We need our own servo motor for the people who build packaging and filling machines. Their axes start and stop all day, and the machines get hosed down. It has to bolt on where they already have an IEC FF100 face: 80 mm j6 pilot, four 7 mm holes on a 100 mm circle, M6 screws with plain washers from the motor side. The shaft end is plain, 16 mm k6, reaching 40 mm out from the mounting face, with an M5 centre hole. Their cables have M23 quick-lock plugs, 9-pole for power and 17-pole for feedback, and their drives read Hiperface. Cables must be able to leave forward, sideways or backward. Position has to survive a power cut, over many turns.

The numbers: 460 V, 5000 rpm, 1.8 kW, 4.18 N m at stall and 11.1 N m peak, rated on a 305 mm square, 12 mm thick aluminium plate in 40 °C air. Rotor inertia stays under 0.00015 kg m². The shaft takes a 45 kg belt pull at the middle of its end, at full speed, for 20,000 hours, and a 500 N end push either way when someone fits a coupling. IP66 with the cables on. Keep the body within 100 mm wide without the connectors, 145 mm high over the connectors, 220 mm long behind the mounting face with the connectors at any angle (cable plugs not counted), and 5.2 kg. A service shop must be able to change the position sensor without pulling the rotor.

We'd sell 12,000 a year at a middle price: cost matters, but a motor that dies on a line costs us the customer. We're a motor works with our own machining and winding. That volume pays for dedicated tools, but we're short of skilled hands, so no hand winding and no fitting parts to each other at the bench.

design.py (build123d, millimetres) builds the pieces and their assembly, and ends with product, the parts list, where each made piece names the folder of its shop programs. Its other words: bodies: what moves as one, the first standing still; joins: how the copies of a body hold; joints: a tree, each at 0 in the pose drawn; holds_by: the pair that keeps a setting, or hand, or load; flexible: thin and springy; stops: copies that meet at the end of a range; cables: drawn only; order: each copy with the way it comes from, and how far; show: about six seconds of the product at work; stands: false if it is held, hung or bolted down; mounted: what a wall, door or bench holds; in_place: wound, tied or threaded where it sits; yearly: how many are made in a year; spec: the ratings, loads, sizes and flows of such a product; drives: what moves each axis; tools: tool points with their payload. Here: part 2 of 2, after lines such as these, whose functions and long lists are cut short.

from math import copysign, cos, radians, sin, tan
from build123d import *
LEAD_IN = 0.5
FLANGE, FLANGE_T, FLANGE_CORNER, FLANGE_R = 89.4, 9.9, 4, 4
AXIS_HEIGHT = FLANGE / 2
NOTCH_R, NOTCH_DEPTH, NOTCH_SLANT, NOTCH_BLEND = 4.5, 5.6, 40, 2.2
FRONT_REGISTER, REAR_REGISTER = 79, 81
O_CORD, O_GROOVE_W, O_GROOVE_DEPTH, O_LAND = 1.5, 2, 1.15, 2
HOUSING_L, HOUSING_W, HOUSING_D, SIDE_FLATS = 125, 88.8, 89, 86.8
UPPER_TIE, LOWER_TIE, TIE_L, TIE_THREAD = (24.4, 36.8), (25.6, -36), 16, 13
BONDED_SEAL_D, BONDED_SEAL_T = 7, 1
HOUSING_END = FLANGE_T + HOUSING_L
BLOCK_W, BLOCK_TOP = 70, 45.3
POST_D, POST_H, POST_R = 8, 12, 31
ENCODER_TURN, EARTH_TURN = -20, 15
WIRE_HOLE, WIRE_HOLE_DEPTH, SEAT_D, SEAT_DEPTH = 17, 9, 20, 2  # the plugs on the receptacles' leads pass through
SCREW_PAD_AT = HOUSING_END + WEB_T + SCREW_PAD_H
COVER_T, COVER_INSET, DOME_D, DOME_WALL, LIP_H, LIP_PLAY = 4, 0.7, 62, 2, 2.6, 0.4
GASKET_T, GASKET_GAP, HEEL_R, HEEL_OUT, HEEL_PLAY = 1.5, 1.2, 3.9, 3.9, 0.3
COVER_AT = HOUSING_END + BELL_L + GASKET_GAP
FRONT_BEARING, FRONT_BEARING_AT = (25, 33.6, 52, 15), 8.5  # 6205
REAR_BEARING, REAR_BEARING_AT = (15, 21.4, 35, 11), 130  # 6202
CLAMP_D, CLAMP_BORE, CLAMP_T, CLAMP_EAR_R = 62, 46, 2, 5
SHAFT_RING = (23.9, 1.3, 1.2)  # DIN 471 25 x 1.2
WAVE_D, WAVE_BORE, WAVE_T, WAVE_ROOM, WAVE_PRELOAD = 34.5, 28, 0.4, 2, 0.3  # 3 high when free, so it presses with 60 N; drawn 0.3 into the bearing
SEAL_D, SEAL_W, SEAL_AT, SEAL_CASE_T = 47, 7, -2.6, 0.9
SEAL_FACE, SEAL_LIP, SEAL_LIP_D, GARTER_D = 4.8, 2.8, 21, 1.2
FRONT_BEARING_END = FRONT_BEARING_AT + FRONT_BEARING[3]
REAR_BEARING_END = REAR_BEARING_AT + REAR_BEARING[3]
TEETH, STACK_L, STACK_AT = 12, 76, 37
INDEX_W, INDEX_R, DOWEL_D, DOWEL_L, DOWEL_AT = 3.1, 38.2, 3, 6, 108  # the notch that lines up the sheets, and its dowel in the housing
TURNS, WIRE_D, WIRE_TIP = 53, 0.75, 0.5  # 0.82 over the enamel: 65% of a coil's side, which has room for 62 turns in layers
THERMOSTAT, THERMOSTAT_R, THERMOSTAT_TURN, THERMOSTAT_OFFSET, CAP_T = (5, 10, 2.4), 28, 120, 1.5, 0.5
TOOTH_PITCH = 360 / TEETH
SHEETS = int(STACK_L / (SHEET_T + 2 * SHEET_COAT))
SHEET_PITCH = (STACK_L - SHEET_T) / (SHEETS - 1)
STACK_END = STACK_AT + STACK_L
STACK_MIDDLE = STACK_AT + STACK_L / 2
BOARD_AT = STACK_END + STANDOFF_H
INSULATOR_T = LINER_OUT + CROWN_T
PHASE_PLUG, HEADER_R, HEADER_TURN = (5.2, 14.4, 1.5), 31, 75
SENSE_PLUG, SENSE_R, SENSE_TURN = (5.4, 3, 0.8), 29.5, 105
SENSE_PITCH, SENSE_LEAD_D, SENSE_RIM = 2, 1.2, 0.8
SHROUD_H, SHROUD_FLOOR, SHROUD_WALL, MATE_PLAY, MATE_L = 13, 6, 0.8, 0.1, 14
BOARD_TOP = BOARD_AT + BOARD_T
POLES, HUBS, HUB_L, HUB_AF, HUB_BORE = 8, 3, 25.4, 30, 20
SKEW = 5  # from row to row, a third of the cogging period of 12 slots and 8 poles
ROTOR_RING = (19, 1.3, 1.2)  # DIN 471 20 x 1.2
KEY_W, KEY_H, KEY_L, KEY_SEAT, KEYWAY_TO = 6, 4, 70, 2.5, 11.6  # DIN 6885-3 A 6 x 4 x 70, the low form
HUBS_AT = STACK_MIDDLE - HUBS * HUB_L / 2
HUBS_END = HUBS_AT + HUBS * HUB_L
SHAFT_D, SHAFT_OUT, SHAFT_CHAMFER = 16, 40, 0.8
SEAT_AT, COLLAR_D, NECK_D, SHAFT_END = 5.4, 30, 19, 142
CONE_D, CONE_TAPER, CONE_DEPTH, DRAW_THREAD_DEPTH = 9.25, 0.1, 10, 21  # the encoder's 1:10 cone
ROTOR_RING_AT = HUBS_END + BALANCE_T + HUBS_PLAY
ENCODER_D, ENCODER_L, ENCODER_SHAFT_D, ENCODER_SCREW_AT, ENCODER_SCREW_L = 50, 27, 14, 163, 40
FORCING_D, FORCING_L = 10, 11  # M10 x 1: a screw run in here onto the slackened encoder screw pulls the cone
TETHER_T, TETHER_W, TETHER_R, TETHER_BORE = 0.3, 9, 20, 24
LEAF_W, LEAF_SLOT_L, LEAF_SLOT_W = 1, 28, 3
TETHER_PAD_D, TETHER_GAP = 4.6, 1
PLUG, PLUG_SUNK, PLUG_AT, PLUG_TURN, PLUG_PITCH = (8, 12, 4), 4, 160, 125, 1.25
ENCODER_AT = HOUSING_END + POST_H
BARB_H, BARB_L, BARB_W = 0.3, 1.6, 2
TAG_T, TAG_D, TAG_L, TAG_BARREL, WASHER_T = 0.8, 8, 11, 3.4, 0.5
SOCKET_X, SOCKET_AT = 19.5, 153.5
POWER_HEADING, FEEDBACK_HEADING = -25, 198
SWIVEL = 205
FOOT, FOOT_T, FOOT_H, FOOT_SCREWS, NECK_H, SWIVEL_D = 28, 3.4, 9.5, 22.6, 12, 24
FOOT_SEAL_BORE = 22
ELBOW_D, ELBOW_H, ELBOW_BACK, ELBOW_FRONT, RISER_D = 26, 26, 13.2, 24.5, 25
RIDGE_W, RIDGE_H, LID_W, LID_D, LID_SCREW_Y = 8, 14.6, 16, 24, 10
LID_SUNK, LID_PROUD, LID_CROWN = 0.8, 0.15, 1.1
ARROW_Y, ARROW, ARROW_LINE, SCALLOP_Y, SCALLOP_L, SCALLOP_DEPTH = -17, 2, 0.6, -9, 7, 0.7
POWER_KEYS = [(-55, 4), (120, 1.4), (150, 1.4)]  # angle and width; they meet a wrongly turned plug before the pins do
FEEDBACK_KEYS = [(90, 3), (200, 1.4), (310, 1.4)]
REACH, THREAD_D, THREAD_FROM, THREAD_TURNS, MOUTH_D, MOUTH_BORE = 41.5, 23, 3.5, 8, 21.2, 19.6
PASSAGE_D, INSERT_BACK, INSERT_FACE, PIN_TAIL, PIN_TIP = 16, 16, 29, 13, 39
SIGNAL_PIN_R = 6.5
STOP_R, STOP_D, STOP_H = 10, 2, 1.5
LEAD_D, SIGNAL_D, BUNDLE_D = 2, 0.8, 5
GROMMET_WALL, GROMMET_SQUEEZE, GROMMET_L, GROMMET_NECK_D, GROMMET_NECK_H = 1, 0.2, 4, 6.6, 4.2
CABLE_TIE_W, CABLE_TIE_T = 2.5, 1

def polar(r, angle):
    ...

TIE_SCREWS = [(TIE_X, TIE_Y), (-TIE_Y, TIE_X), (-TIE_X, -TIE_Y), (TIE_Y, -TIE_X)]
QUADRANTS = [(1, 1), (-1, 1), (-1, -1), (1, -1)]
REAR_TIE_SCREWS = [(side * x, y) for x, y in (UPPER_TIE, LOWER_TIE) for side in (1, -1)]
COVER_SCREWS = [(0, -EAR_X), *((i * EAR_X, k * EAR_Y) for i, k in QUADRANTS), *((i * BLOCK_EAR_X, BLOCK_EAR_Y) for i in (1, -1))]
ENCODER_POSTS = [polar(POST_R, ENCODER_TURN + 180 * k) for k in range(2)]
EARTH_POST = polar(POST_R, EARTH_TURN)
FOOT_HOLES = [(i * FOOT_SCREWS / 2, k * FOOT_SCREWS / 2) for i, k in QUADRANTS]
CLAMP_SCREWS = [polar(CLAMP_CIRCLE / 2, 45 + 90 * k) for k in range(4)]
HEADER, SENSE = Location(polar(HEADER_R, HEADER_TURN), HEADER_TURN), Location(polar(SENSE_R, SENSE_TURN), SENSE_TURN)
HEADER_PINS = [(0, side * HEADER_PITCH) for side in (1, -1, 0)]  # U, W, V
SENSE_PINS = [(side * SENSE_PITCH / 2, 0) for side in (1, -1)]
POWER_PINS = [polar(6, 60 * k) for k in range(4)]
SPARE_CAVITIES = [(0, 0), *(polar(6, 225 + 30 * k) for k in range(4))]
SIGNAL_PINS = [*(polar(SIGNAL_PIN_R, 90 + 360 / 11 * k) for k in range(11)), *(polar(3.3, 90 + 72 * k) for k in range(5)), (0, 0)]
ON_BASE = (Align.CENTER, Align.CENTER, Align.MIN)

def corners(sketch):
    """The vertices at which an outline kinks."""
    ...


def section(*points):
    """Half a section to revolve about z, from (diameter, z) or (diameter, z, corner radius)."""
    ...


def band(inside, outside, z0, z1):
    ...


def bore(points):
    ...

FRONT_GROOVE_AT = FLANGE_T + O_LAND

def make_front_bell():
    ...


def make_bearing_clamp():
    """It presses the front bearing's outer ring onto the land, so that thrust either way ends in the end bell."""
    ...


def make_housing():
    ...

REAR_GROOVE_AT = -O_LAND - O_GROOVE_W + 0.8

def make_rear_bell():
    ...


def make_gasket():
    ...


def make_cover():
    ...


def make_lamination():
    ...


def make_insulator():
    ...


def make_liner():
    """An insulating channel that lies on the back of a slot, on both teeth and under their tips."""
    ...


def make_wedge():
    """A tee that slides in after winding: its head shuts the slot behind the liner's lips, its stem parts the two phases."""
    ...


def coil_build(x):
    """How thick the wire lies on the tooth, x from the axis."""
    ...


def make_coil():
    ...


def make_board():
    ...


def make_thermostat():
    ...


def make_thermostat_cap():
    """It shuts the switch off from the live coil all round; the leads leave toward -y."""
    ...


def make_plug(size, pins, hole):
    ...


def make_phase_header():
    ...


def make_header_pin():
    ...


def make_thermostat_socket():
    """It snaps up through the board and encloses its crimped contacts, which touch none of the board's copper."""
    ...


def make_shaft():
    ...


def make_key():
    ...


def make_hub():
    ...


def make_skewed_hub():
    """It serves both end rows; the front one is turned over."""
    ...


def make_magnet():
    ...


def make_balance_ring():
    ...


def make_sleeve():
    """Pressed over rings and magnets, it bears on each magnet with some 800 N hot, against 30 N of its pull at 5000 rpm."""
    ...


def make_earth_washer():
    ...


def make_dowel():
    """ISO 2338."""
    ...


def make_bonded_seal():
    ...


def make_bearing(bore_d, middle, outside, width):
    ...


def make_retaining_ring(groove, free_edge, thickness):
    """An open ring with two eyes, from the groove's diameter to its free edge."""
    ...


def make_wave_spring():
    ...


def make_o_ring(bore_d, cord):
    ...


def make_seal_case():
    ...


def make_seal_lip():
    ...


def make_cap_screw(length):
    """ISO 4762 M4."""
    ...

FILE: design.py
def make_button_screw(d, length):
    """ISO 7380."""
    head, height = 1.9 * d, 0.55 * d
    with BuildPart() as screw:
        revolve(bore([(0.77 * d, -length), (d, 0.12 * d - length), (d, 0), (head, 0), (head, 0.15 * height), (0.75 * head, 0.8 * height, d / 2), (0.45 * head, height)]), Axis.Z)
        with BuildSketch(Plane.XY.offset(height)):
            RegularPolygon((d + 1) / 4, 6, major_radius=False)
        extrude(amount=-0.65 * height, mode=Mode.SUBTRACT)
    return screw.part


def make_earth_tag():
    with BuildPart() as tag:
        with BuildSketch():
            Circle(TAG_D / 2)
            Rectangle(TAG_BARREL, TAG_L, align=(Align.CENTER, Align.MIN))
            Circle(2.15, mode=Mode.SUBTRACT)
        extrude(amount=TAG_T)
        with BuildSketch(Plane.XZ.offset(-TAG_L)):
            with Locations((0, TAG_BARREL / 2 + 0.2)):
                Circle(TAG_BARREL / 2)
        extrude(amount=5)
    return tag.part


# ---------------------------------------------------------------- encoder

def make_encoder_plug():
    """It goes in along -x; a key on one side, and a ramped barb on each edge."""
    nose, edge = ENCODER_D / 2 - PLUG_SUNK, PLUG[1] / 2
    with BuildPart() as plug:
        with BuildSketch():
            Polygon((nose, edge), (nose + BARB_L + BARB_H, edge), (nose + BARB_L, edge + BARB_H), align=None)
            mirror(about=Plane.XZ)
        extrude(amount=BARB_W / 2, both=True)
        with BuildSketch(Plane.YZ.offset(nose)):
            Rectangle(PLUG[1], PLUG[2])
            with Locations((0, PLUG[2] / 2)):
                Rectangle(3, 1.6)
        extrude(amount=PLUG[0])
    return plug.part


def make_encoder_case():
    socket = Location((0, 0, PLUG_AT - ENCODER_AT - TETHER_T), PLUG_TURN) * make_encoder_plug()
    with BuildPart() as case:
        with Locations((0, 0, TETHER_GAP)):
            Cylinder(ENCODER_D / 2, ENCODER_L - TETHER_GAP, align=ON_BASE)
        chamfer(case.edges().sort_by(Axis.Z)[-1], 1.5)
        # The tether is riveted to two pads, a quarter turn from its ears
        with PolarLocations(TETHER_R, 2, ENCODER_TURN + 90):
            Cylinder(TETHER_PAD_D / 2, TETHER_GAP, align=ON_BASE)
        Hole(ENCODER_SHAFT_D / 2 + 0.05)
        add(socket, mode=Mode.SUBTRACT)
    return case.part


def make_encoder_tether():
    """A slotted spring plate that keeps the case from turning. Each ear and each rivet sits on a leaf, so the case follows the shaft along and across its axis."""
    side, leaf_inside = 2 * TETHER_R + LEAF_W, TETHER_R - LEAF_W / 2
    ear_l = POST_R + TETHER_W / 2 - leaf_inside
    with BuildPart() as tether:
        with BuildSketch() as plate:
            Rectangle(side, side)
            Circle(ENCODER_D / 2, mode=Mode.INTERSECT)
            with PolarLocations(leaf_inside - LEAF_SLOT_W / 2, 4):
                SlotOverall(LEAF_SLOT_L, LEAF_SLOT_W, rotation=90, mode=Mode.SUBTRACT)
            with PolarLocations(TETHER_R, 4):
                Circle(TETHER_PAD_D / 2)
            with PolarLocations(leaf_inside + ear_l / 2, 2):
                SlotOverall(ear_l, TETHER_W)
            fillet(corners(plate), LEAF_W / 2)
            Circle(TETHER_BORE / 2, mode=Mode.SUBTRACT)
            with PolarLocations(POST_R, 2):
                Circle(1.7, mode=Mode.SUBTRACT)
        extrude(amount=TETHER_T)
    return tether.part


def make_encoder_shaft():
    cone, end = CONE_DEPTH - 1, ENCODER_SCREW_AT + FORCING_L - SHAFT_END
    with BuildPart() as shaft:
        revolve(bore([(CONE_D - cone * CONE_TAPER, -cone), (CONE_D + 2 * CONE_TAPER, 2), (ENCODER_SHAFT_D, 2), (ENCODER_SHAFT_D, end)]), Axis.Z)
        with Locations((0, 0, end)):
            CounterBoreHole(2.15, FORCING_D / 2, FORCING_L)
    return shaft.part


# ---------------------------------------------------------------- receptacles

BARREL = Plane((0, 0, ELBOW_H), x_dir=(1, 0, 0), z_dir=(0, -1, 0))
LID_SCREW_TOP = ELBOW_H + RIDGE_H - 0.3
LID_SCREW = [(2.5, -4), (2.5, -1.3), (4.7, -0.2), (4.7, 0)]


def make_foot():
    with BuildPart() as foot:
        with BuildSketch():
            RectangleRounded(FOOT, FOOT, 1.5)
        extrude(amount=FOOT_H)
        chamfer(foot.edges().group_by(Axis.Z)[-1], 0.8)
        # Scooped corners for the screws
        scoop = revolve(bore([(8, FOOT_T), (9.5, FOOT_T + 1.6), (17, FOOT_H)]), Axis.Z, mode=Mode.PRIVATE)
        with GridLocations(FOOT - 3, FOOT - 3, 2, 2):
            add(scoop, mode=Mode.SUBTRACT)
        pilot_end, seam = GROMMET_WALL - SEAT_DEPTH, (FOOT_H + NECK_H) / 2
        revolve(bore([(SEAT_D - 0.7, pilot_end), (SEAT_D - 0.1, pilot_end + 0.3), (SEAT_D - 0.1, 0), (SWIVEL_D, 0),
                      (SWIVEL_D, seam - 0.3), (SWIVEL_D - 0.6, seam), (SWIVEL_D, seam + 0.3), (SWIVEL_D, NECK_H)]), Axis.Z)
        with Locations([(x, y, NECK_H) for x, y in FOOT_HOLES]):
            CounterBoreHole(1.6, 2.95, NECK_H - FOOT_T)
        Hole(PASSAGE_D / 2)
        revolve(band(FOOT_SEAL_BORE, FOOT_SEAL_BORE + 2 * O_GROOVE_W, 0, O_GROOVE_DEPTH), Axis.Z, mode=Mode.SUBTRACT)
        # The track of the swivel's stop
        with BuildSketch(Plane.XY.offset(NECK_H)):
            SlotArc(Edge.make_circle(STOP_R - 0.5, start_angle=-90, end_angle=SWIVEL - 90), STOP_D)
        extrude(amount=STOP_H + 0.2, dir=(0, 0, -1), mode=Mode.SUBTRACT)
    return foot.part


def back_line(out):
    """Half of the elbow's back seen from above, flat and then bevelled, moved out by so much."""
    return [(0, ELBOW_BACK + out), (LID_W / 2 + 0.8 + out / 2, ELBOW_BACK + out), (LID_W + 1.5 * out, ELBOW_BACK - LID_W / 2)]


def lid_body(diameter, proud):
    """A round skin that wraps over the back and both bevels, crowned in the middle."""
    with BuildPart() as skin:
        with BuildSketch():
            Polygon(*back_line(-LID_SUNK), *reversed(back_line(proud)), align=None)
            mirror(about=Plane.YZ)
            with BuildLine():
                edge = ELBOW_BACK + proud + 0.25
                ThreePointArc((LID_W / 2, edge), (0, edge + LID_CROWN), (-LID_W / 2, edge))
                Polyline((-LID_W / 2, edge), (-LID_W / 2, ELBOW_BACK), (LID_W / 2, ELBOW_BACK), (LID_W / 2, edge))
            make_face()
        extrude(amount=2 * ELBOW_H, dir=(0, 0, 1))
        with BuildSketch(BARREL):
            Circle(diameter / 2)
        extrude(amount=-ELBOW_D, mode=Mode.INTERSECT)
    return skin.part


def make_elbow():
    lid_seat = lid_body(LID_D + 0.4, 1)
    with BuildPart() as elbow:
        with BuildSketch(BARREL.offset(-ELBOW_BACK)):
            Circle(ELBOW_D / 2)
        extrude(amount=ELBOW_BACK + ELBOW_FRONT)
        chamfer(elbow.edges().sort_by(Axis.Y)[0], 0.4)
        # A faceted ridge rises toward the back
        for along, height in ((-ELBOW_BACK, RIDGE_H), (ELBOW_FRONT - 0.5, ELBOW_D / 2 + 0.1)):
            with BuildSketch(BARREL.offset(along)):
                Polygon((10.5, 7.5), (RIDGE_W / 2, height), (-RIDGE_W / 2, height), (-10.5, 7.5), align=None)
        loft(ruled=True)
        # The back is bevelled on both sides
        with BuildSketch():
            Polygon(*back_line(0)[1:], (LID_W, ELBOW_BACK), align=None)
            mirror(about=Plane.YZ)
        extrude(amount=2 * ELBOW_H, dir=(0, 0, 1), mode=Mode.SUBTRACT)
        # A shallow scallop in each flank, and the arrow by which a plug is lined up
        with Locations([(side * ELBOW_D / 2, SCALLOP_Y - SCALLOP_L / 2, ELBOW_H) for side in (1, -1)]):
            Box(2 * SCALLOP_DEPTH, SCALLOP_L, ELBOW_D, mode=Mode.SUBTRACT)
        with BuildSketch(Plane((0, ARROW_Y, ELBOW_H + ELBOW_D / 2))):
            Polygon((0, 0), (0, -ARROW_LINE), (ARROW - ARROW_LINE, -ARROW), (ARROW, -ARROW), align=None)
            mirror(about=Plane.YZ)
        extrude(amount=1, dir=(0, 0, 1), mode=Mode.SUBTRACT)
        revolve(bore([(RISER_D - 1, NECK_H), (RISER_D, NECK_H + 0.5), (RISER_D, ELBOW_H)]), Axis.Z)
        with Locations((0, 0.5 - STOP_R, NECK_H - STOP_H)):
            Cylinder(STOP_D / 2 - 0.02, STOP_H, align=ON_BASE)
        # Wire passage, the insert's bore, and the seats of the lid and its screw
        Cylinder(PASSAGE_D / 2, ELBOW_H, align=ON_BASE, mode=Mode.SUBTRACT)
        with BuildSketch(BARREL.offset(-PASSAGE_D / 2 - 1)):
            Circle(MOUTH_BORE / 2)
        extrude(amount=REACH, mode=Mode.SUBTRACT)
        add(lid_seat, mode=Mode.SUBTRACT)
        seat = revolve(bore([*LID_SCREW, (5.2, 0), (5.2, 1)]), Axis.Z, mode=Mode.PRIVATE)
        with Locations((0, LID_SCREW_Y, LID_SCREW_TOP)):
            add(seat, mode=Mode.SUBTRACT)
    return elbow.part


def make_lid():
    return lid_body(LID_D, LID_PROUD)


def make_lid_screw():
    with BuildPart() as screw:
        revolve(bore(LID_SCREW), Axis.Z)
        with BuildSketch():
            for turn in (0, 60):
                RegularPolygon(1.3, 3, rotation=turn)
        extrude(amount=-1, mode=Mode.SUBTRACT)
    return screw.part


def make_barrel():
    """Along z from the elbow's face: collar, O-ring groove, M23 x 1 thread with four flats, plain mouth."""
    length = REACH - ELBOW_FRONT
    crests = [p for k in range(THREAD_TURNS) for p in ((THREAD_D - 1.1, THREAD_FROM + k), (THREAD_D, THREAD_FROM + k + 0.4), (THREAD_D, THREAD_FROM + k + 0.6))]
    with BuildPart() as barrel:
        revolve(section((MOUTH_BORE, 0), (THREAD_D + 0.4, 0), (THREAD_D + 0.4, THREAD_FROM - 1.6), (MOUTH_D - 0.2, THREAD_FROM - 1.6), (MOUTH_D - 0.2, THREAD_FROM),
                        *crests, (MOUTH_D, THREAD_FROM + THREAD_TURNS + 0.3), (MOUTH_D, length, 0.4), (MOUTH_BORE, length)), Axis.Z)
        with BuildSketch(Plane.XY.offset(THREAD_FROM)):
            with PolarLocations(MOUTH_D / 2 + 0.05, 4, 45):
                Rectangle(2, 4.5, align=(Align.MIN, Align.CENTER))
        extrude(amount=length, mode=Mode.SUBTRACT)
    return barrel.part


def make_insert(pins, pin_d, keys, spare=()):
    """Along z from the swivel's axis: the contact carrier and its keyed shroud."""
    with BuildPart() as insert:
        revolve(section((0, INSERT_BACK), (MOUTH_BORE, INSERT_BACK), (MOUTH_BORE, REACH - 0.3), (MOUTH_BORE - 1.6, REACH - 0.3),
                        (MOUTH_BORE - 1.6, INSERT_FACE), (0, INSERT_FACE)), Axis.Z)
        with BuildSketch(Plane.XY.offset(INSERT_FACE)):
            for turn, width in keys:
                with Locations(polar(MOUTH_BORE / 2 - 1.05, turn)):
                    Rectangle(1.2, width, rotation=turn)
        extrude(amount=REACH - INSERT_FACE - 0.4)
        with Locations(pins):
            Hole(pin_d / 2)
        for spot in spare:
            with Locations(spot):
                Hole(0.7)
    return insert.part


def make_pin(d):
    with BuildPart() as pin:
        revolve(bore([(1.4 * d, PIN_TAIL), (1.4 * d, INSERT_BACK), (d, INSERT_BACK), (d, PIN_TIP, 0.45 * d)]), Axis.Z)
    return pin.part


def make_grommet():
    """It is a push fit in the wire hole, and the foot's pilot squeezes its rim; a tie draws its neck onto the leads, so the swivel's twist ends here."""
    inside, outside, rim, top = WIRE_HOLE - 2 * GROMMET_WALL, WIRE_HOLE + GROMMET_SQUEEZE, SEAT_D - 0.4, GROMMET_WALL + GROMMET_SQUEEZE
    with BuildPart() as grommet:
        revolve(section((BUNDLE_D, 0, 0.8), (inside, 0), (inside, -GROMMET_L), (outside - 2 * LEAD_IN, -GROMMET_L), (outside, 2 * LEAD_IN - GROMMET_L), (outside, 0),
                        (rim, 0), (rim, top), (GROMMET_NECK_D, top), (GROMMET_NECK_D, GROMMET_NECK_H), (BUNDLE_D, GROMMET_NECK_H, 0.5)), Axis.Z)
    return grommet.part


def make_cable_tie():
    with BuildPart() as tie:
        with BuildSketch():
            Circle(GROMMET_NECK_D / 2 + CABLE_TIE_T)
            Rectangle(4, GROMMET_NECK_D, align=(Align.CENTER, Align.MIN))
            Circle(GROMMET_NECK_D / 2 - 0.1, mode=Mode.SUBTRACT)
        extrude(amount=CABLE_TIE_W)
    return tie.part


# ---------------------------------------------------------------- places

MOTOR = Plane((0, 0, AXIS_HEIGHT), x_dir=(-1, 0, 0), z_dir=(0, 1, 0)).location
FLIP = Rot(0, 180, 0)
POWER_FOOT = Location((-SOCKET_X, SOCKET_AT, AXIS_HEIGHT + BLOCK_TOP))
FEEDBACK_FOOT = Location((SOCKET_X, SOCKET_AT, AXIS_HEIGHT + BLOCK_TOP))
POWER = POWER_FOOT * Rot(0, 0, POWER_HEADING)
FEEDBACK = FEEDBACK_FOOT * Rot(0, 0, FEEDBACK_HEADING)
POWER_MOUTH, FEEDBACK_MOUTH = POWER * BARREL.location, FEEDBACK * BARREL.location


def at(station, spot=(0, 0), turn=0):
    return MOTOR * Location((*spot, station), turn)


THERMOSTAT_PLACE = (at(STACK_END + INSULATOR_T + coil_build(THERMOSTAT_R), turn=THERMOSTAT_TURN)
                    * Pos(THERMOSTAT_R, THERMOSTAT_OFFSET) * Rot(0, -TOOTH_PITCH / 2, 0))
HEADER_PLACE, SENSE_PLACE = at(BOARD_TOP) * HEADER, at(BOARD_TOP) * SENSE
TAG_PLACE = at(ENCODER_AT, EARTH_POST, EARTH_TURN)
PLUG_PLACE = at(PLUG_AT, turn=PLUG_TURN)

if __name__ == "__main__":
    lamination, insulator, liner, coil = make_lamination(), make_insulator(), make_liner(), make_coil()
    wedge, header_pin = make_wedge(), make_header_pin()
    skewed_hub, magnet, balance_ring = make_skewed_hub(), make_magnet(), make_balance_ring()
    front_inner, front_outer = make_bearing(*FRONT_BEARING)
    rear_inner, rear_outer = make_bearing(*REAR_BEARING)
    tie_screw, short_screw, long_screw = make_cap_screw(TIE_L), make_button_screw(3, 6), make_button_screw(3, 10)
    foot, elbow, lid, lid_screw, barrel = make_foot(), make_elbow(), make_lid(), make_lid_screw(), make_barrel()
    barrel_ring, power_pin, signal_pin, middle_screw = make_o_ring(MOUTH_D - 0.2, 1.2), make_pin(2), make_pin(1), make_button_screw(3, 8)
    grommet, cable_tie, bonded_seal, foot_seal = make_grommet(), make_cable_tie(), make_bonded_seal(), make_o_ring(FOOT_SEAL_BORE, O_CORD)
    assembly = Compound(children=[
        at(0) * make_front_bell(),  # Front end bell-1
        at(FLANGE_T) * make_housing(),  # Housing-1
        at(HOUSING_END) * make_rear_bell(),  # Rear end bell-1
        at(COVER_AT - (GASKET_GAP + GASKET_T) / 2) * make_gasket(),  # Cover gasket-1
        at(COVER_AT) * make_cover(),  # Encoder cover-1
        *[at(NOTCH_DEPTH, spot) * FLIP * tie_screw for spot in TIE_SCREWS],  # End bell screw
        *[at(SCREW_PAD_AT, spot) * bonded_seal for spot in REAR_TIE_SCREWS],  # Bonded seal
        *[at(SCREW_PAD_AT + BONDED_SEAL_T, spot) * tie_screw for spot in REAR_TIE_SCREWS],  # End bell screw
        *[at(COVER_AT + COVER_T, spot) * long_screw for spot in COVER_SCREWS],  # Cover screw
        at(FRONT_GROOVE_AT + O_GROOVE_W / 2) * make_o_ring(FRONT_REGISTER - 2 * O_CORD, O_CORD),  # Front O-ring-1
        at(HOUSING_END + REAR_GROOVE_AT + O_GROOVE_W / 2) * make_o_ring(REAR_REGISTER - 2 * O_CORD, O_CORD),  # Rear O-ring-1
        *[at(STACK_AT + k * SHEET_PITCH) * lamination for k in range(SHEETS)],  # Stator lamination
        at(DOWEL_AT, (0, -HOUSING_W / 2)) * Rot(-90, 0, 0) * make_dowel(),  # Stator dowel-1
        at(STACK_AT) * FLIP * insulator,  # End insulator-1
        at(STACK_END) * insulator,  # End insulator-2
        *[at(STACK_MIDDLE, turn=k * TOOTH_PITCH) * liner for k in range(TEETH)],  # Slot liner
        *[at(STACK_MIDDLE, turn=k * TOOTH_PITCH) * coil for k in range(TEETH)],  # Stator coil
        *[at(STACK_MIDDLE, turn=k * TOOTH_PITCH) * wedge for k in range(TEETH)],  # Slot wedge
        at(BOARD_AT) * make_board(),  # Connection board-1
        HEADER_PLACE * make_phase_header(),  # Phase header-1
        *[HEADER_PLACE * Pos(*spot) * header_pin for spot in HEADER_PINS],  # Phase header pin
        HEADER_PLACE * make_plug(PHASE_PLUG, HEADER_PINS, LEAD_D),  # Phase plug-1
        THERMOSTAT_PLACE * make_thermostat(),  # Thermostat-1
        THERMOSTAT_PLACE * make_thermostat_cap(),  # Thermostat cap-1
        SENSE_PLACE * make_thermostat_socket(),  # Thermostat socket-1
        SENSE_PLACE * make_plug(SENSE_PLUG, SENSE_PINS, SIGNAL_D),  # Thermostat plug-1
        at(0, turn=90) * make_shaft(),  # Shaft-1
        at(STACK_MIDDLE, (0, HUB_BORE / 2 - KEY_SEAT), 90) * make_key(),  # Rotor key-1
        at(HUBS_AT + HUB_L, turn=90) * Rot(180, 0, 0) * skewed_hub,  # Skewed rotor hub-1
        at(HUBS_AT + HUB_L, turn=90) * make_hub(),  # Rotor hub-1
        at(HUBS_END - HUB_L, turn=90) * skewed_hub,  # Skewed rotor hub-2
        *[at(STACK_MIDDLE + row * HUB_L, turn=pole * 360 / POLES + row * SKEW) * magnet for row in (-1, 0, 1) for pole in range(POLES)],  # Rotor magnet
        at(HUBS_AT) * FLIP * balance_ring,  # Balance ring-1
        at(HUBS_END) * balance_ring,  # Balance ring-2
        at(ROTOR_RING_AT) * make_retaining_ring(ROTOR_RING[0], 24.2, ROTOR_RING[2]),  # Rotor circlip-1
        at(STACK_MIDDLE) * make_sleeve(),  # Rotor sleeve-1
        at(FRONT_BEARING_AT) * front_inner,  # Front bearing inner ring-1
        at(FRONT_BEARING_AT) * front_outer,  # Front bearing outer ring-1
        at(REAR_BEARING_AT) * rear_inner,  # Rear bearing inner ring-1
        at(REAR_BEARING_AT) * rear_outer,  # Rear bearing outer ring-1
        at(FRONT_BEARING_END) * make_bearing_clamp(),  # Bearing clamp-1
        *[at(FRONT_BEARING_END + CLAMP_T, spot) * middle_screw for spot in CLAMP_SCREWS],  # Clamp screw
        at(FRONT_BEARING_AT - SHAFT_RING[2]) * make_retaining_ring(SHAFT_RING[0], 29.6, SHAFT_RING[2]),  # Shaft circlip-1
        at(REAR_BEARING_END - WAVE_PRELOAD) * make_wave_spring(),  # Wave spring-1
        at(SEAL_AT) * make_seal_case(),  # Shaft seal case-1
        at(SEAL_AT) * make_seal_lip(),  # Shaft seal lip-1
        at(SEAL_AT + (SEAL_LIP + SEAL_FACE) / 2) * make_o_ring(SEAL_LIP_D + 0.2 - GARTER_D, GARTER_D),  # Shaft seal garter-1
        at(ENCODER_AT + TETHER_T) * make_encoder_case(),  # Encoder case-1
        at(ENCODER_AT, turn=ENCODER_TURN) * make_encoder_tether(),  # Encoder tether-1
        at(SHAFT_END) * make_encoder_shaft(),  # Encoder shaft-1
        at(ENCODER_SCREW_AT) * make_cap_screw(ENCODER_SCREW_L),  # Encoder screw-1
        *[at(ENCODER_AT + TETHER_T, spot) * short_screw for spot in ENCODER_POSTS],  # Tether screw
        PLUG_PLACE * make_encoder_plug(),  # Encoder plug-1
        TAG_PLACE * make_earth_tag(),  # Earth terminal-1
        at(ENCODER_AT + TAG_T, EARTH_POST) * make_earth_washer(),  # Earth washer-1
        at(ENCODER_AT + TAG_T + WASHER_T, EARTH_POST) * make_button_screw(4, 8),  # Earth screw-1
        POWER_FOOT * Rot(0, 0, 180) * foot,  # Power socket foot-1
        POWER_FOOT * Pos(0, 0, O_GROOVE_DEPTH / 2) * foot_seal,  # Power socket seal-1
        POWER * elbow,  # Power socket elbow-1
        POWER * lid,  # Power socket back-1
        POWER * Pos(0, LID_SCREW_Y, LID_SCREW_TOP) * lid_screw,  # Power socket screw-1
        POWER_MOUTH * Pos(0, 0, ELBOW_FRONT) * barrel,  # Power socket barrel-1
        POWER_MOUTH * Pos(0, 0, ELBOW_FRONT + THREAD_FROM - 0.8) * barrel_ring,  # Power socket ring-1
        POWER_MOUTH * make_insert(POWER_PINS, 2, POWER_KEYS, SPARE_CAVITIES),  # Power socket insert-1
        *[POWER_MOUTH * Pos(*spot) * power_pin for spot in POWER_PINS],  # Power socket contact
        FEEDBACK_FOOT * foot,  # Feedback socket foot-1
        FEEDBACK_FOOT * Pos(0, 0, O_GROOVE_DEPTH / 2) * foot_seal,  # Feedback socket seal-1
        FEEDBACK * elbow,  # Feedback socket elbow-1
        FEEDBACK * lid,  # Feedback socket back-1
        FEEDBACK * Pos(0, LID_SCREW_Y, LID_SCREW_TOP) * lid_screw,  # Feedback socket screw-1
        FEEDBACK_MOUTH * Pos(0, 0, ELBOW_FRONT) * barrel,  # Feedback socket barrel-1
        FEEDBACK_MOUTH * Pos(0, 0, ELBOW_FRONT + THREAD_FROM - 0.8) * barrel_ring,  # Feedback socket ring-1
        FEEDBACK_MOUTH * make_insert(SIGNAL_PINS, 1, FEEDBACK_KEYS),  # Feedback socket insert-1
        *[FEEDBACK_MOUTH * Pos(*spot) * signal_pin for spot in SIGNAL_PINS],  # Feedback socket contact
        *[base * Pos(x, y, FOOT_T) * middle_screw for base in (POWER_FOOT, FEEDBACK_FOOT) for x, y in FOOT_HOLES],  # Socket screw
        *[base * Pos(0, 0, -SEAT_DEPTH) * grommet for base in (POWER_FOOT, FEEDBACK_FOOT)],  # Wire grommet
        *[base * Pos(0, 0, GROMMET_NECK_H - CABLE_TIE_W - SEAT_DEPTH) * cable_tie for base in (POWER_FOOT, FEEDBACK_FOOT)],  # Cable tie
    ])


# ---------------------------------------------------------------- product

FRONT, REAR, UP = [0, -1, 0], [0, 1, 0], [0, 0, 1]
BLACK = "#3a3b38 paint"
POWER_SOCKET = "M23 SpeedTec rotatable angled power connector, 9-pole, 630 V 30 A, with friction swivel and foot seal"
FEEDBACK_SOCKET = "M23 SpeedTec rotatable angled signal connector, 17-pole, with friction swivel and foot seal"
ENCODER = "multi-turn absolute encoder, Hiperface, 1024 sin/cos, 7 to 12 V 80 mA, taper shaft with forcing thread, spring plate tether for 0.1 of radial and 0.5 of axial motion"
SEAL = "rotary shaft seal 17 x 47 x 7, FKM, 200 C"
WINDING_SWITCH = "winding thermostat, normally closed, 150 C, potted in a cap, with double insulated leads: reinforced insulation, 4 kV"
PHASE_HEADER = "shrouded and keyed board header, 3-pole, 5 pitch, 630 V 16 A, 180 C"


def copies(name, count, first=1):
    return [f"{name}-{k}" for k in range(first, first + count)]


def spot(place, x=0, y=0, z=0):
    return list((place * Pos(x, y, z)).position)


def way(place, x=0, y=0, z=0):
    return list((place * Pos(x, y, z)).position - place.position)

def socket_pieces(name, unit, contact_grams):
    return {f"{name} foot": {"bought": unit, "material": "zinc", "finish": BLACK, "grams": 28},
            f"{name} seal": {"bought": unit, "material": "rubber FKM", "finish": "black rubber", "grams": 0.2},
            f"{name} elbow": {"bought": unit, "material": "zinc", "finish": BLACK, "grams": 62},
            f"{name} back": {"bought": unit, "material": "zinc", "finish": BLACK, "grams": 3},
            f"{name} screw": {"bought": unit, "material": "steel", "finish": BLACK, "grams": 0.2},
            f"{name} barrel": {"bought": unit, "material": "zinc", "finish": "nickel", "grams": 11},
            f"{name} ring": {"bought": unit, "material": "rubber FKM", "finish": "black rubber", "grams": 0.1},
            f"{name} insert": {"bought": unit, "material": "PBT-GF30 V0", "finish": "#7d2e1f plastic", "grams": 6},
            f"{name} contact": {"bought": unit, "material": "brass", "finish": "gold", "grams": contact_grams}}


def socket_head(name, contacts):
    return [*(f"{name} {part}-1" for part in ("elbow", "back", "screw", "barrel", "ring", "insert")), *copies(f"{name} contact", contacts)]


def up_to_contact(head, body, pin, in_bundle):
    """A wire's way up through grommet and tie, then in a free bow round the elbow, where it twists with the swivel."""
    return [["stator", spot(head, *in_bundle, -SEAT_DEPTH), UP], ["stator", spot(head, *in_bundle, GROMMET_NECK_H - SEAT_DEPTH), UP],
            [body, spot(head * BARREL.location, *pin, PIN_TAIL), way(head, y=-1)]]


def power_way(contact):
    place = POWER_LETTERS.index(contact)
    return up_to_contact(POWER, "power socket", POWER_PINS[place], polar((BUNDLE_D - LEAD_D) / 2, 90 * place - 45))


def signal_way(contact):
    pin = SIGNAL_PINS[contact - 1]
    return up_to_contact(FEEDBACK, "feedback socket", pin, [size * (BUNDLE_D - SIGNAL_D) / 2 / SIGNAL_PIN_R for size in pin])


def off_plug(place, pin):
    return ["stator", spot(place, *pin, SHROUD_FLOOR + MATE_L), REAR]


LAMINATIONS, COILS, LINERS = copies("Stator lamination", SHEETS), copies("Stator coil", TEETH), copies("Slot liner", TEETH)
WEDGES, PHASE_PINS = copies("Slot wedge", TEETH), copies("Phase header pin", len(HEADER_PINS))
ROTOR_HUBS, MAGNETS = ["Skewed rotor hub-1", "Rotor hub-1", "Skewed rotor hub-2"], copies("Rotor magnet", HUBS * POLES)
POWER_HEAD, FEEDBACK_HEAD = socket_head("Power socket", len(POWER_PINS)), socket_head("Feedback socket", len(SIGNAL_PINS))
#   Power, clockwise on the mating face: A U, B V, C W, D earth. U, V, W turn the shaft clockwise seen from its end (IEC 60034-8), and the encoder counts up.
#   Feedback: 1 and 2 sine, 3 and 4 cosine, 5 and 6 data (plus first), 11 supply, 12 common, 13 and 14 thermostat.
POWER_LETTERS, PHASE_CONTACTS, EARTH_CONTACT = "DCBA", "ACB", "D"  # in the order of POWER_PINS, and of HEADER_PINS
ENCODER_CONTACTS, THERMOSTAT_CONTACTS = (11, 12, 1, 2, 3, 4, 5, 6), (13, 14)
POWER_RANGE = [-180 - POWER_HEADING, SWIVEL - 180 - POWER_HEADING]
FEEDBACK_RANGE = [-FEEDBACK_HEADING, SWIVEL - FEEDBACK_HEADING]

product = {
    "name": "AC servo motor, 100 mm flange, 1.8 kW",
    "yearly": 12000,
    "pieces": {
        "Front end bell": {"folder": "front_bell", "material": "aluminium A356", "finish": "aluminium"},  # only the flange's edge is painted black
        "Housing": {"folder": "housing", "material": "aluminium 6063-T6", "finish": BLACK},
        "Rear end bell": {"folder": "rear_bell", "material": "aluminium A380", "finish": BLACK},
        "Encoder cover": {"folder": "cover", "material": "aluminium A380", "finish": BLACK},
        "Cover gasket": {"folder": "gasket", "material": "rubber FKM", "finish": "black rubber"},
        "Bearing clamp": {"folder": "bearing_clamp", "material": "structural steel S355", "finish": "zinc steel"},
        "Stator lamination": {"folder": "lamination", "material": "electrical steel M270-35A", "finish": "steel"},  # EN 10106, fully annealed
        "End insulator": {"folder": "insulator", "material": "PPS-GF40", "finish": "#e4dfcf plastic"},
        "Slot liner": {"folder": "liner", "material": "PPSU", "finish": "white plastic"},
        "Slot wedge": {"folder": "wedge", "material": "PPSU", "finish": "white plastic"},
        "Connection board": {"folder": "board", "material": "FR4", "finish": "green plastic"},  # high-Tg laminate, 4 oz copper on both sides
        "Shaft": {"folder": "shaft", "material": "steel C45", "finish": "steel"},
        "Rotor hub": {"folder": "hub", "material": "sintered steel", "finish": "steel"},
        "Skewed rotor hub": {"folder": "skewed_hub", "material": "sintered steel", "finish": "steel"},
        "Balance ring": {"folder": "balance_ring", "material": "aluminium 6061-T6", "finish": "aluminium"},
        "Rotor sleeve": {"folder": "sleeve", "material": "stainless steel 304", "finish": "stainless steel"},
        "Stator coil": {"bought": f"enamelled copper winding wire {WIRE_D}, class 200, inverter grade, {TURNS} turns", "material": "copper", "finish": "copper", "grams": 40},
        "Rotor magnet": {"bought": "NdFeB N42UH loaf magnet 25 x 10.4 x 3.65, ground", "material": "NdFeB", "finish": "nickel", "grams": 6.6},
        "Thermostat": {"bought": WINDING_SWITCH, "finish": "white plastic", "grams": 1},
        "Thermostat cap": {"bought": WINDING_SWITCH, "material": "PPS-GF40", "finish": "#b8762a plastic", "grams": 0.2},
        "Thermostat socket": {"bought": "keyed snap-in crimp socket, 2-pole, 2 pitch, 180 C", "material": "PPS-GF40", "finish": "#e4dfcf plastic", "grams": 0.7},
        "Thermostat plug": {"bought": "keyed crimp plug with friction lock, 2-pole, 2 pitch, 180 C", "material": "PPS-GF40", "finish": "white plastic", "grams": 0.4},
        "Phase header": {"bought": PHASE_HEADER, "material": "PPS-GF40", "finish": "black plastic", "grams": 1.4},
        "Phase header pin": {"bought": PHASE_HEADER, "material": "copper", "finish": "tin", "grams": 0.15},
        "Phase plug": {"bought": "keyed crimp plug with friction lock, 3-pole, 5 pitch, 630 V 16 A, 180 C", "material": "PPS-GF40", "finish": "black plastic", "grams": 2},
        "Stator dowel": {"bought": f"ISO2338 {DOWEL_D}x{DOWEL_L}"},  # pressed in with sealant
        "Rotor key": {"bought": "parallel key DIN 6885-3 A 6 x 4 x 70", "material": "steel", "finish": "steel", "grams": 13},
        # Both bearings have non-contact seals, C3 play and grease for life; their names leave that out
        "Front bearing inner ring": {"bought": "BEARING 6205"},
        "Front bearing outer ring": {"bought": "BEARING 6205"},
        "Rear bearing inner ring": {"bought": "BEARING 6202"},
        "Rear bearing outer ring": {"bought": "BEARING 6202"},
        "Shaft circlip": {"bought": "circlip DIN 471 25 x 1.2", "material": "spring steel", "finish": "blackened steel", "grams": 2, "flexible": True},
        "Rotor circlip": {"bought": "circlip DIN 471 20 x 1.2", "material": "spring steel", "finish": "blackened steel", "grams": 1.3, "flexible": True},
        "Wave spring": {"bought": "wave spring washer 28 x 34.5 x 0.4, 3 high, for a 6202", "material": "spring steel", "finish": "blackened steel", "grams": 1, "flexible": True},
        "Shaft seal case": {"bought": SEAL, "material": "steel", "finish": "#1f8a78 paint", "grams": 14},
        "Shaft seal lip": {"bought": SEAL, "material": "rubber FKM", "finish": "#4b4a3a rubber", "grams": 4},
        "Shaft seal garter": {"bought": SEAL, "material": "spring steel", "finish": "steel", "grams": 0.3},
        "Front O-ring": {"bought": "ORING 76x1.5", "material": "rubber FKM"},  # both are stretched 1% and squeezed 23% in their grooves
        "Rear O-ring": {"bought": "ORING 78x1.5", "material": "rubber FKM"},
        "Bonded seal": {"bought": "bonded sealing washer 4.5 x 7 x 1, steel with an FKM bead", "material": "steel", "finish": "zinc steel", "grams": 0.15},
        "Encoder case": {"bought": ENCODER, "finish": "#2a4f8a plastic", "grams": 150},
        "Encoder tether": {"bought": ENCODER, "material": "stainless spring steel 301", "finish": "stainless steel", "grams": 2},
        "Encoder shaft": {"bought": ENCODER, "material": "stainless steel 303", "finish": "stainless steel", "grams": 30,
                          "threads": [{"male": False, "d": FORCING_D, "pitch": 1, "from": [0, 0, ENCODER_SCREW_AT + FORCING_L - SHAFT_END],
                                       "to": [0, 0, ENCODER_SCREW_AT + 4 - SHAFT_END]}]},
        "Encoder plug": {"bought": "keyed crimp plug with friction lock, 8-pole, 1.25 pitch", "material": "PA6", "finish": "white plastic", "grams": 0.5},
        "Wire grommet": {"bought": f"flanged grommet with a {BUNDLE_D} neck, for a {WIRE_HOLE} hole", "material": "silicone", "finish": "black rubber", "grams": 0.7},
        "Cable tie": {"bought": "cable tie 2.5, heat stabilised", "material": "PA6", "finish": "white plastic", "grams": 0.08, "flexible": True},
        "Earth terminal": {"bought": "crimp ring terminal M4, 1 mm2", "material": "copper", "finish": "tin", "grams": 0.8},
        "Earth washer": {"bought": "serrated lock washer DIN 6798 A 4.3", "material": "spring steel", "finish": "zinc steel", "grams": 0.2},
        "Earth screw": {"bought": "ISO7380 M4x8"},
        # The screws below come with a locking patch to DIN 267-28; their names leave that out
        "End bell screw": {"bought": f"ISO4762 M4x{TIE_L}", "finish": "blackened steel"},
        "Encoder screw": {"bought": f"ISO4762 M4x{ENCODER_SCREW_L}"},
        "Clamp screw": {"bought": "ISO7380 M3x8"},
        "Tether screw": {"bought": "ISO7380 M3x6"},
        "Cover screw": {"bought": "ISO7380 M3x10", "finish": "blackened steel"},
        "Socket screw": {"bought": "ISO7380 M3x8", "finish": "blackened steel"},
        **socket_pieces("Power socket", POWER_SOCKET, 0.8),
        **socket_pieces("Feedback socket", FEEDBACK_SOCKET, 0.2),
    },
    "bodies": {
        "stator": ["Front end bell-1"],
        "rotor": ["Shaft-1", "Rotor key-1", *ROTOR_HUBS, *MAGNETS, *copies("Balance ring", 2), "Rotor circlip-1", "Rotor sleeve-1",
                  "Front bearing inner ring-1", "Rear bearing inner ring-1", "Shaft circlip-1", "Encoder shaft-1", "Encoder screw-1"],
        "power socket": POWER_HEAD,
        "feedback socket": FEEDBACK_HEAD,
    },
    "joins": [
        *([a, b, "glue"] for a, b in zip(LAMINATIONS[1:], LAMINATIONS)),
        *([sheet, "Housing-1", "press"] for sheet in LAMINATIONS),  # shrunk in against a shoulder
        ["Stator dowel-1", "Housing-1", "press"],
        *([wedge_name, liner_name, "glue"] for wedge_name, liner_name in zip(WEDGES, LINERS)),  # by the impregnating resin
        *([name, "Connection board-1", "solder"] for name in (*COILS, *PHASE_PINS)),
        ["Thermostat cap-1", COILS[round(THERMOSTAT_TURN / TOOTH_PITCH)], "glue"],
        ["Thermostat socket-1", "Connection board-1", "snap"],
        *([name, "Shaft-1", "press"] for name in (*ROTOR_HUBS, *copies("Balance ring", 2), "Front bearing inner ring-1", "Rear bearing inner ring-1")),
        *([name, ROTOR_HUBS[k // POLES], "glue"] for k, name in enumerate(MAGNETS)),
        *(["Rotor sleeve-1", name, "press"] for name in copies("Balance ring", 2)),  # it is as tight on the magnets between them
        ["Shaft seal case-1", "Front end bell-1", "press"],
        *([name, "Rear end bell-1", "press"] for name in copies("Wire grommet", 2)),
        *([f"Cable tie-{k}", f"Wire grommet-{k}", "tie"] for k in (1, 2)),
        ["Encoder plug-1", "Encoder case-1", "snap"],
        ["Phase plug-1", "Phase header-1", "snap"],
        ["Thermostat plug-1", "Thermostat socket-1", "snap"],
    ],
    "joints": [
        {"name": "shaft", "type": "hinge", "on": "stator", "moves": "rotor", "at": spot(at(FRONT_BEARING_AT)), "axis": REAR},
        {"name": "power swivel", "type": "hinge", "on": "stator", "moves": "power socket", "at": spot(POWER, z=NECK_H), "axis": UP,
         "range": POWER_RANGE, "holds_by": ["Power socket foot-1", "Power socket elbow-1"]},
        {"name": "feedback swivel", "type": "hinge", "on": "stator", "moves": "feedback socket", "at": spot(FEEDBACK, z=NECK_H), "axis": UP,
         "range": FEEDBACK_RANGE, "holds_by": ["Feedback socket foot-1", "Feedback socket elbow-1"]},
    ],
    "stops": [*({"joint": "power swivel", "at": end, "between": ["Power socket elbow-1", "Power socket foot-1"]} for end in POWER_RANGE),
              *({"joint": "feedback swivel", "at": end, "between": ["Feedback socket elbow-1", "Feedback socket foot-1"]} for end in FEEDBACK_RANGE)],
    # 212 turns a phase round 0.64 mWb, less 4% for the skew, give 335 V between lines at 5000 rpm; hot, 4.3 N m at 4.3 A rms and 11.1 at 19 A peak.
    # Cogging is under 1% of the stall torque, and the bare rotor has 1.25e-4 kg m2.
    # Losses hot: 120 W of copper at stall; 80 W of copper, 57 W of iron and 12 W of friction at 1.8 kW. On a 305 x 305 x 12 aluminium plate
    # in air at 40 C, housing and plate shed 2.3 W a kelvin: the housing reaches 105 C and the winding 130 C.
    "drives": [{"joint": "shaft", "by": [LAMINATIONS[SHEETS // 2], MAGNETS[POLES]], "rated": 4.18, "peak": 11.1, "speed": 5000 * 6, "brake": False}],
    "tools": [{"on": "Shaft-1", "at": spot(at(-SHAFT_OUT / 2)), "payload_kg": 45}],  # the radial load at the middle of the shaft end
    # Rails, all from the drive in its cabinet, which has the fuses and the stop circuit:
    #   460 V three-phase PWM, 4.3 A rms, 19 A peak: three power contacts, three 1 mm2 PTFE leads, keyed plug, header on the board,
    #     four coils in series each, star point.
    #   Protective earth: the remaining power contact, 1 mm2 lead, ring terminal under its own screw in the rear end bell;
    #     unpainted joint faces carry it on to the housing, the front end bell, the cover and the receptacles.
    #   9 V, 80 mA: feedback contacts, eight wires (supply, common, sine, cosine and data pairs), keyed plug, encoder.
    #   Thermostat loop, 10 mA: two feedback contacts, two leads, keyed plug, socket, two double insulated leads; when it opens, the drive shuts off.
    #     It keeps to the feedback side, and crosses no phase lead. There is no brake and no fan.
    "cables": [
        *({"d": LEAD_D, "finish": f"{colour} plastic", "through": [off_plug(HEADER_PLACE, pin), *power_way(contact)]}
          for colour, pin, contact in zip(("brown", "blue", "black"), HEADER_PINS, PHASE_CONTACTS)),
        {"d": LEAD_D, "finish": "green plastic", "through": [["stator", spot(TAG_PLACE, 0, TAG_L, TAG_BARREL / 2 + 0.2), way(TAG_PLACE, y=1)], *power_way(EARTH_CONTACT)]},
        *({"d": SIGNAL_D, "finish": f"{colour} plastic",
           "through": [["stator", spot(PLUG_PLACE, ENCODER_D / 2 - PLUG_SUNK + PLUG[0], (k - 3.5) * PLUG_PITCH), way(PLUG_PLACE, x=1)], *signal_way(ENCODER_CONTACTS[k])]}
          for k, colour in enumerate(("red", "blue", "white", "brown", "pink", "black", "grey", "green"))),
        *({"d": SIGNAL_D, "finish": "white plastic", "through": [off_plug(SENSE_PLACE, pin), *signal_way(contact)]}
          for pin, contact in zip(SENSE_PINS, THERMOSTAT_CONTACTS)),
        *({"d": SENSE_LEAD_D, "finish": "white plastic",
           "through": [["stator", spot(THERMOSTAT_PLACE, x, -THERMOSTAT[1] / 2, CAP_T + THERMOSTAT[2] / 2), way(THERMOSTAT_PLACE, y=-1)],
                       ["stator", spot(SENSE_PLACE, x, y), REAR]]}
          for x, y in SENSE_PINS),
    ],
    "order": [
        {"group": "board", "steps": [
            {"put": ["Connection board-1"]},
            {"put": ["Phase header-1", *PHASE_PINS], "from": REAR, "travel": 10},
            {"put": ["Thermostat socket-1"], "from": FRONT, "travel": 20}]},
        # The sheets take dots of adhesive, and are stacked to height and baked on a mandrel with a key in their notch
        {"group": "wound stator", "steps": [
            {"put": [LAMINATIONS[0]]},
            *({"put": [sheet], "from": REAR, "travel": 5} for sheet in LAMINATIONS[1:]),
            {"put": LINERS, "from": REAR, "travel": 90},
            {"put": ["End insulator-1"], "from": FRONT, "travel": 10},
            {"put": ["End insulator-2"], "from": REAR, "travel": 10},
            {"put": COILS, "in_place": "wound"},
            {"put": WEDGES, "from": REAR, "travel": 100},
            {"put": ["Thermostat-1", "Thermostat cap-1"], "from": REAR, "travel": 15},
            # Once the board is soldered, the group is vacuum impregnated with class H resin up to its connectors; the resin is not drawn
            {"put": ["@board"], "from": REAR, "travel": 10}]},
        *({"group": f"magnet row {k + 1}", "steps": [{"put": [name]}, {"put": copies("Rotor magnet", POLES, 1 + k * POLES), "from": REAR, "travel": 30}]}
          for k, name in enumerate(ROTOR_HUBS)),
        {"group": "rotor", "steps": [
            {"put": ["Shaft-1"]},
            {"put": ["Balance ring-1"], "from": REAR, "travel": 115},
            {"put": ["Rotor key-1"], "from": UP, "travel": 20},
            *({"put": [f"@magnet row {k + 1}"], "from": REAR, "travel": 110} for k in range(HUBS)),
            {"put": ["Balance ring-2"], "from": REAR, "travel": 35},
            {"put": ["Rotor circlip-1"], "from": REAR, "travel": 30},
            {"put": ["Rotor sleeve-1"], "from": REAR, "travel": 115},
            {"put": ["Rear bearing inner ring-1", "Rear bearing outer ring-1"], "from": REAR, "travel": 20}]},
        {"group": "drive end", "steps": [
            {"put": ["Front end bell-1"]},
            {"put": ["Front bearing inner ring-1", "Front bearing outer ring-1"], "from": REAR, "travel": 25},
            {"put": ["Bearing clamp-1"], "from": REAR, "travel": 10},
            {"put": copies("Clamp screw", 4), "from": REAR, "travel": 15},
            {"put": ["Front O-ring-1"], "from": REAR, "travel": 20},
            {"put": ["@rotor"], "from": REAR, "travel": 75},
            {"put": ["Shaft circlip-1"], "from": FRONT, "travel": 55},
            {"put": ["Shaft seal case-1", "Shaft seal lip-1", "Shaft seal garter-1"], "from": FRONT, "travel": 50}]},
        {"group": "encoder end", "steps": [
            {"put": ["Rear end bell-1"]},
            {"put": ["Rear O-ring-1"], "from": FRONT, "travel": 10},
            {"put": ["Wave spring-1"], "from": FRONT, "travel": 20}]},
        # Each receptacle is wired and tested on the bench: its leads are threaded through their grommet, tied, and crimped into their plugs
        *({"group": f"{name} leads", "steps": [{"put": [f"Wire grommet-{k}"]}, {"put": [f"Cable tie-{k}"], "in_place": "tied"}]}
          for k, name in enumerate(("power", "feedback"), 1)),
        {"put": ["Housing-1"]},
        {"put": ["Stator dowel-1"], "from": [0, 0, -1], "travel": 10},
        {"put": ["@wound stator"], "from": REAR, "travel": 115},
        {"put": ["@drive end"], "from": FRONT, "travel": 140},
        {"put": copies("End bell screw", 4), "from": FRONT, "travel": 30},
        {"put": ["@encoder end"], "from": REAR, "travel": 25},
        {"put": copies("Bonded seal", 4), "from": REAR, "travel": 35},
        {"put": copies("End bell screw", 4, 5), "from": REAR, "travel": 50},
        # The plugs and the ring terminal drop through the wire holes ahead of the grommets
        *({"put": [f"@{name} leads"], "from": UP, "travel": 15} for name in ("power", "feedback")),
        {"put": ["Power socket foot-1", "Power socket seal-1", *POWER_HEAD], "from": UP, "travel": 20},
        {"put": ["Feedback socket foot-1", "Feedback socket seal-1", *FEEDBACK_HEAD], "from": UP, "travel": 50},
        *({"put": [name], "path": [[0, 0, 8.1], [0, 8 * QUADRANTS[k % 4][1], 0]]} for k, name in enumerate(copies("Socket screw", 8))),
        {"put": ["Phase plug-1"], "from": REAR, "travel": 40},
        {"put": ["Thermostat plug-1"], "from": REAR, "travel": 40},
        {"put": ["Earth terminal-1"], "from": REAR, "travel": 50},
        {"put": ["Earth washer-1"], "from": REAR, "travel": 50},
        {"put": ["Earth screw-1"], "from": REAR, "travel": 60},
        {"put": ["Encoder case-1", "Encoder tether-1", "Encoder shaft-1"], "from": REAR, "travel": 70},
        {"put": ["Encoder screw-1"], "from": REAR, "travel": 80},
        {"put": copies("Tether screw", 2), "from": REAR, "travel": 60},
        {"put": ["Encoder plug-1"], "path": [way(PLUG_PLACE, x=PLUG_SUNK + 1), [0, 40, 0]]},
        {"put": ["Cover gasket-1"], "from": REAR, "travel": 35},
        {"put": ["Encoder cover-1"], "from": REAR, "travel": 35},
        {"put": copies("Cover screw", len(COVER_SCREWS)), "from": REAR, "travel": 40},
    ],
    "show": [
        {"move": {"power swivel": -POWER_HEADING, "feedback swivel": -FEEDBACK_HEADING}, "seconds": 1.2},
        {"move": {"shaft": 90}, "seconds": 0.5},
        {"move": {"shaft": -90}, "seconds": 0.6},
        {"move": {"shaft": 1440}, "seconds": 2.5, "steady": True},
        {"move": {"power swivel": 0, "feedback swivel": 0}, "seconds": 1.2},
    ],
    "stands": False,
    "mounted": ["Front end bell-1"],
    "spec": {"grams": 4600, "volts": 460, "watts": 1800, "ip": 66,  # power at the shaft; sealed with both cable plugs on
             "mates": [["Front end bell-1", "PCD 100"], ["Shaft-1", "M5"]],
             "loads": [{"joint": "shaft", "newton_metres": 11.1},
                       {"on": "Shaft-1", "newtons": 440, "way": [0, 0, -1], "at": spot(at(-SHAFT_OUT / 2))}]},
}
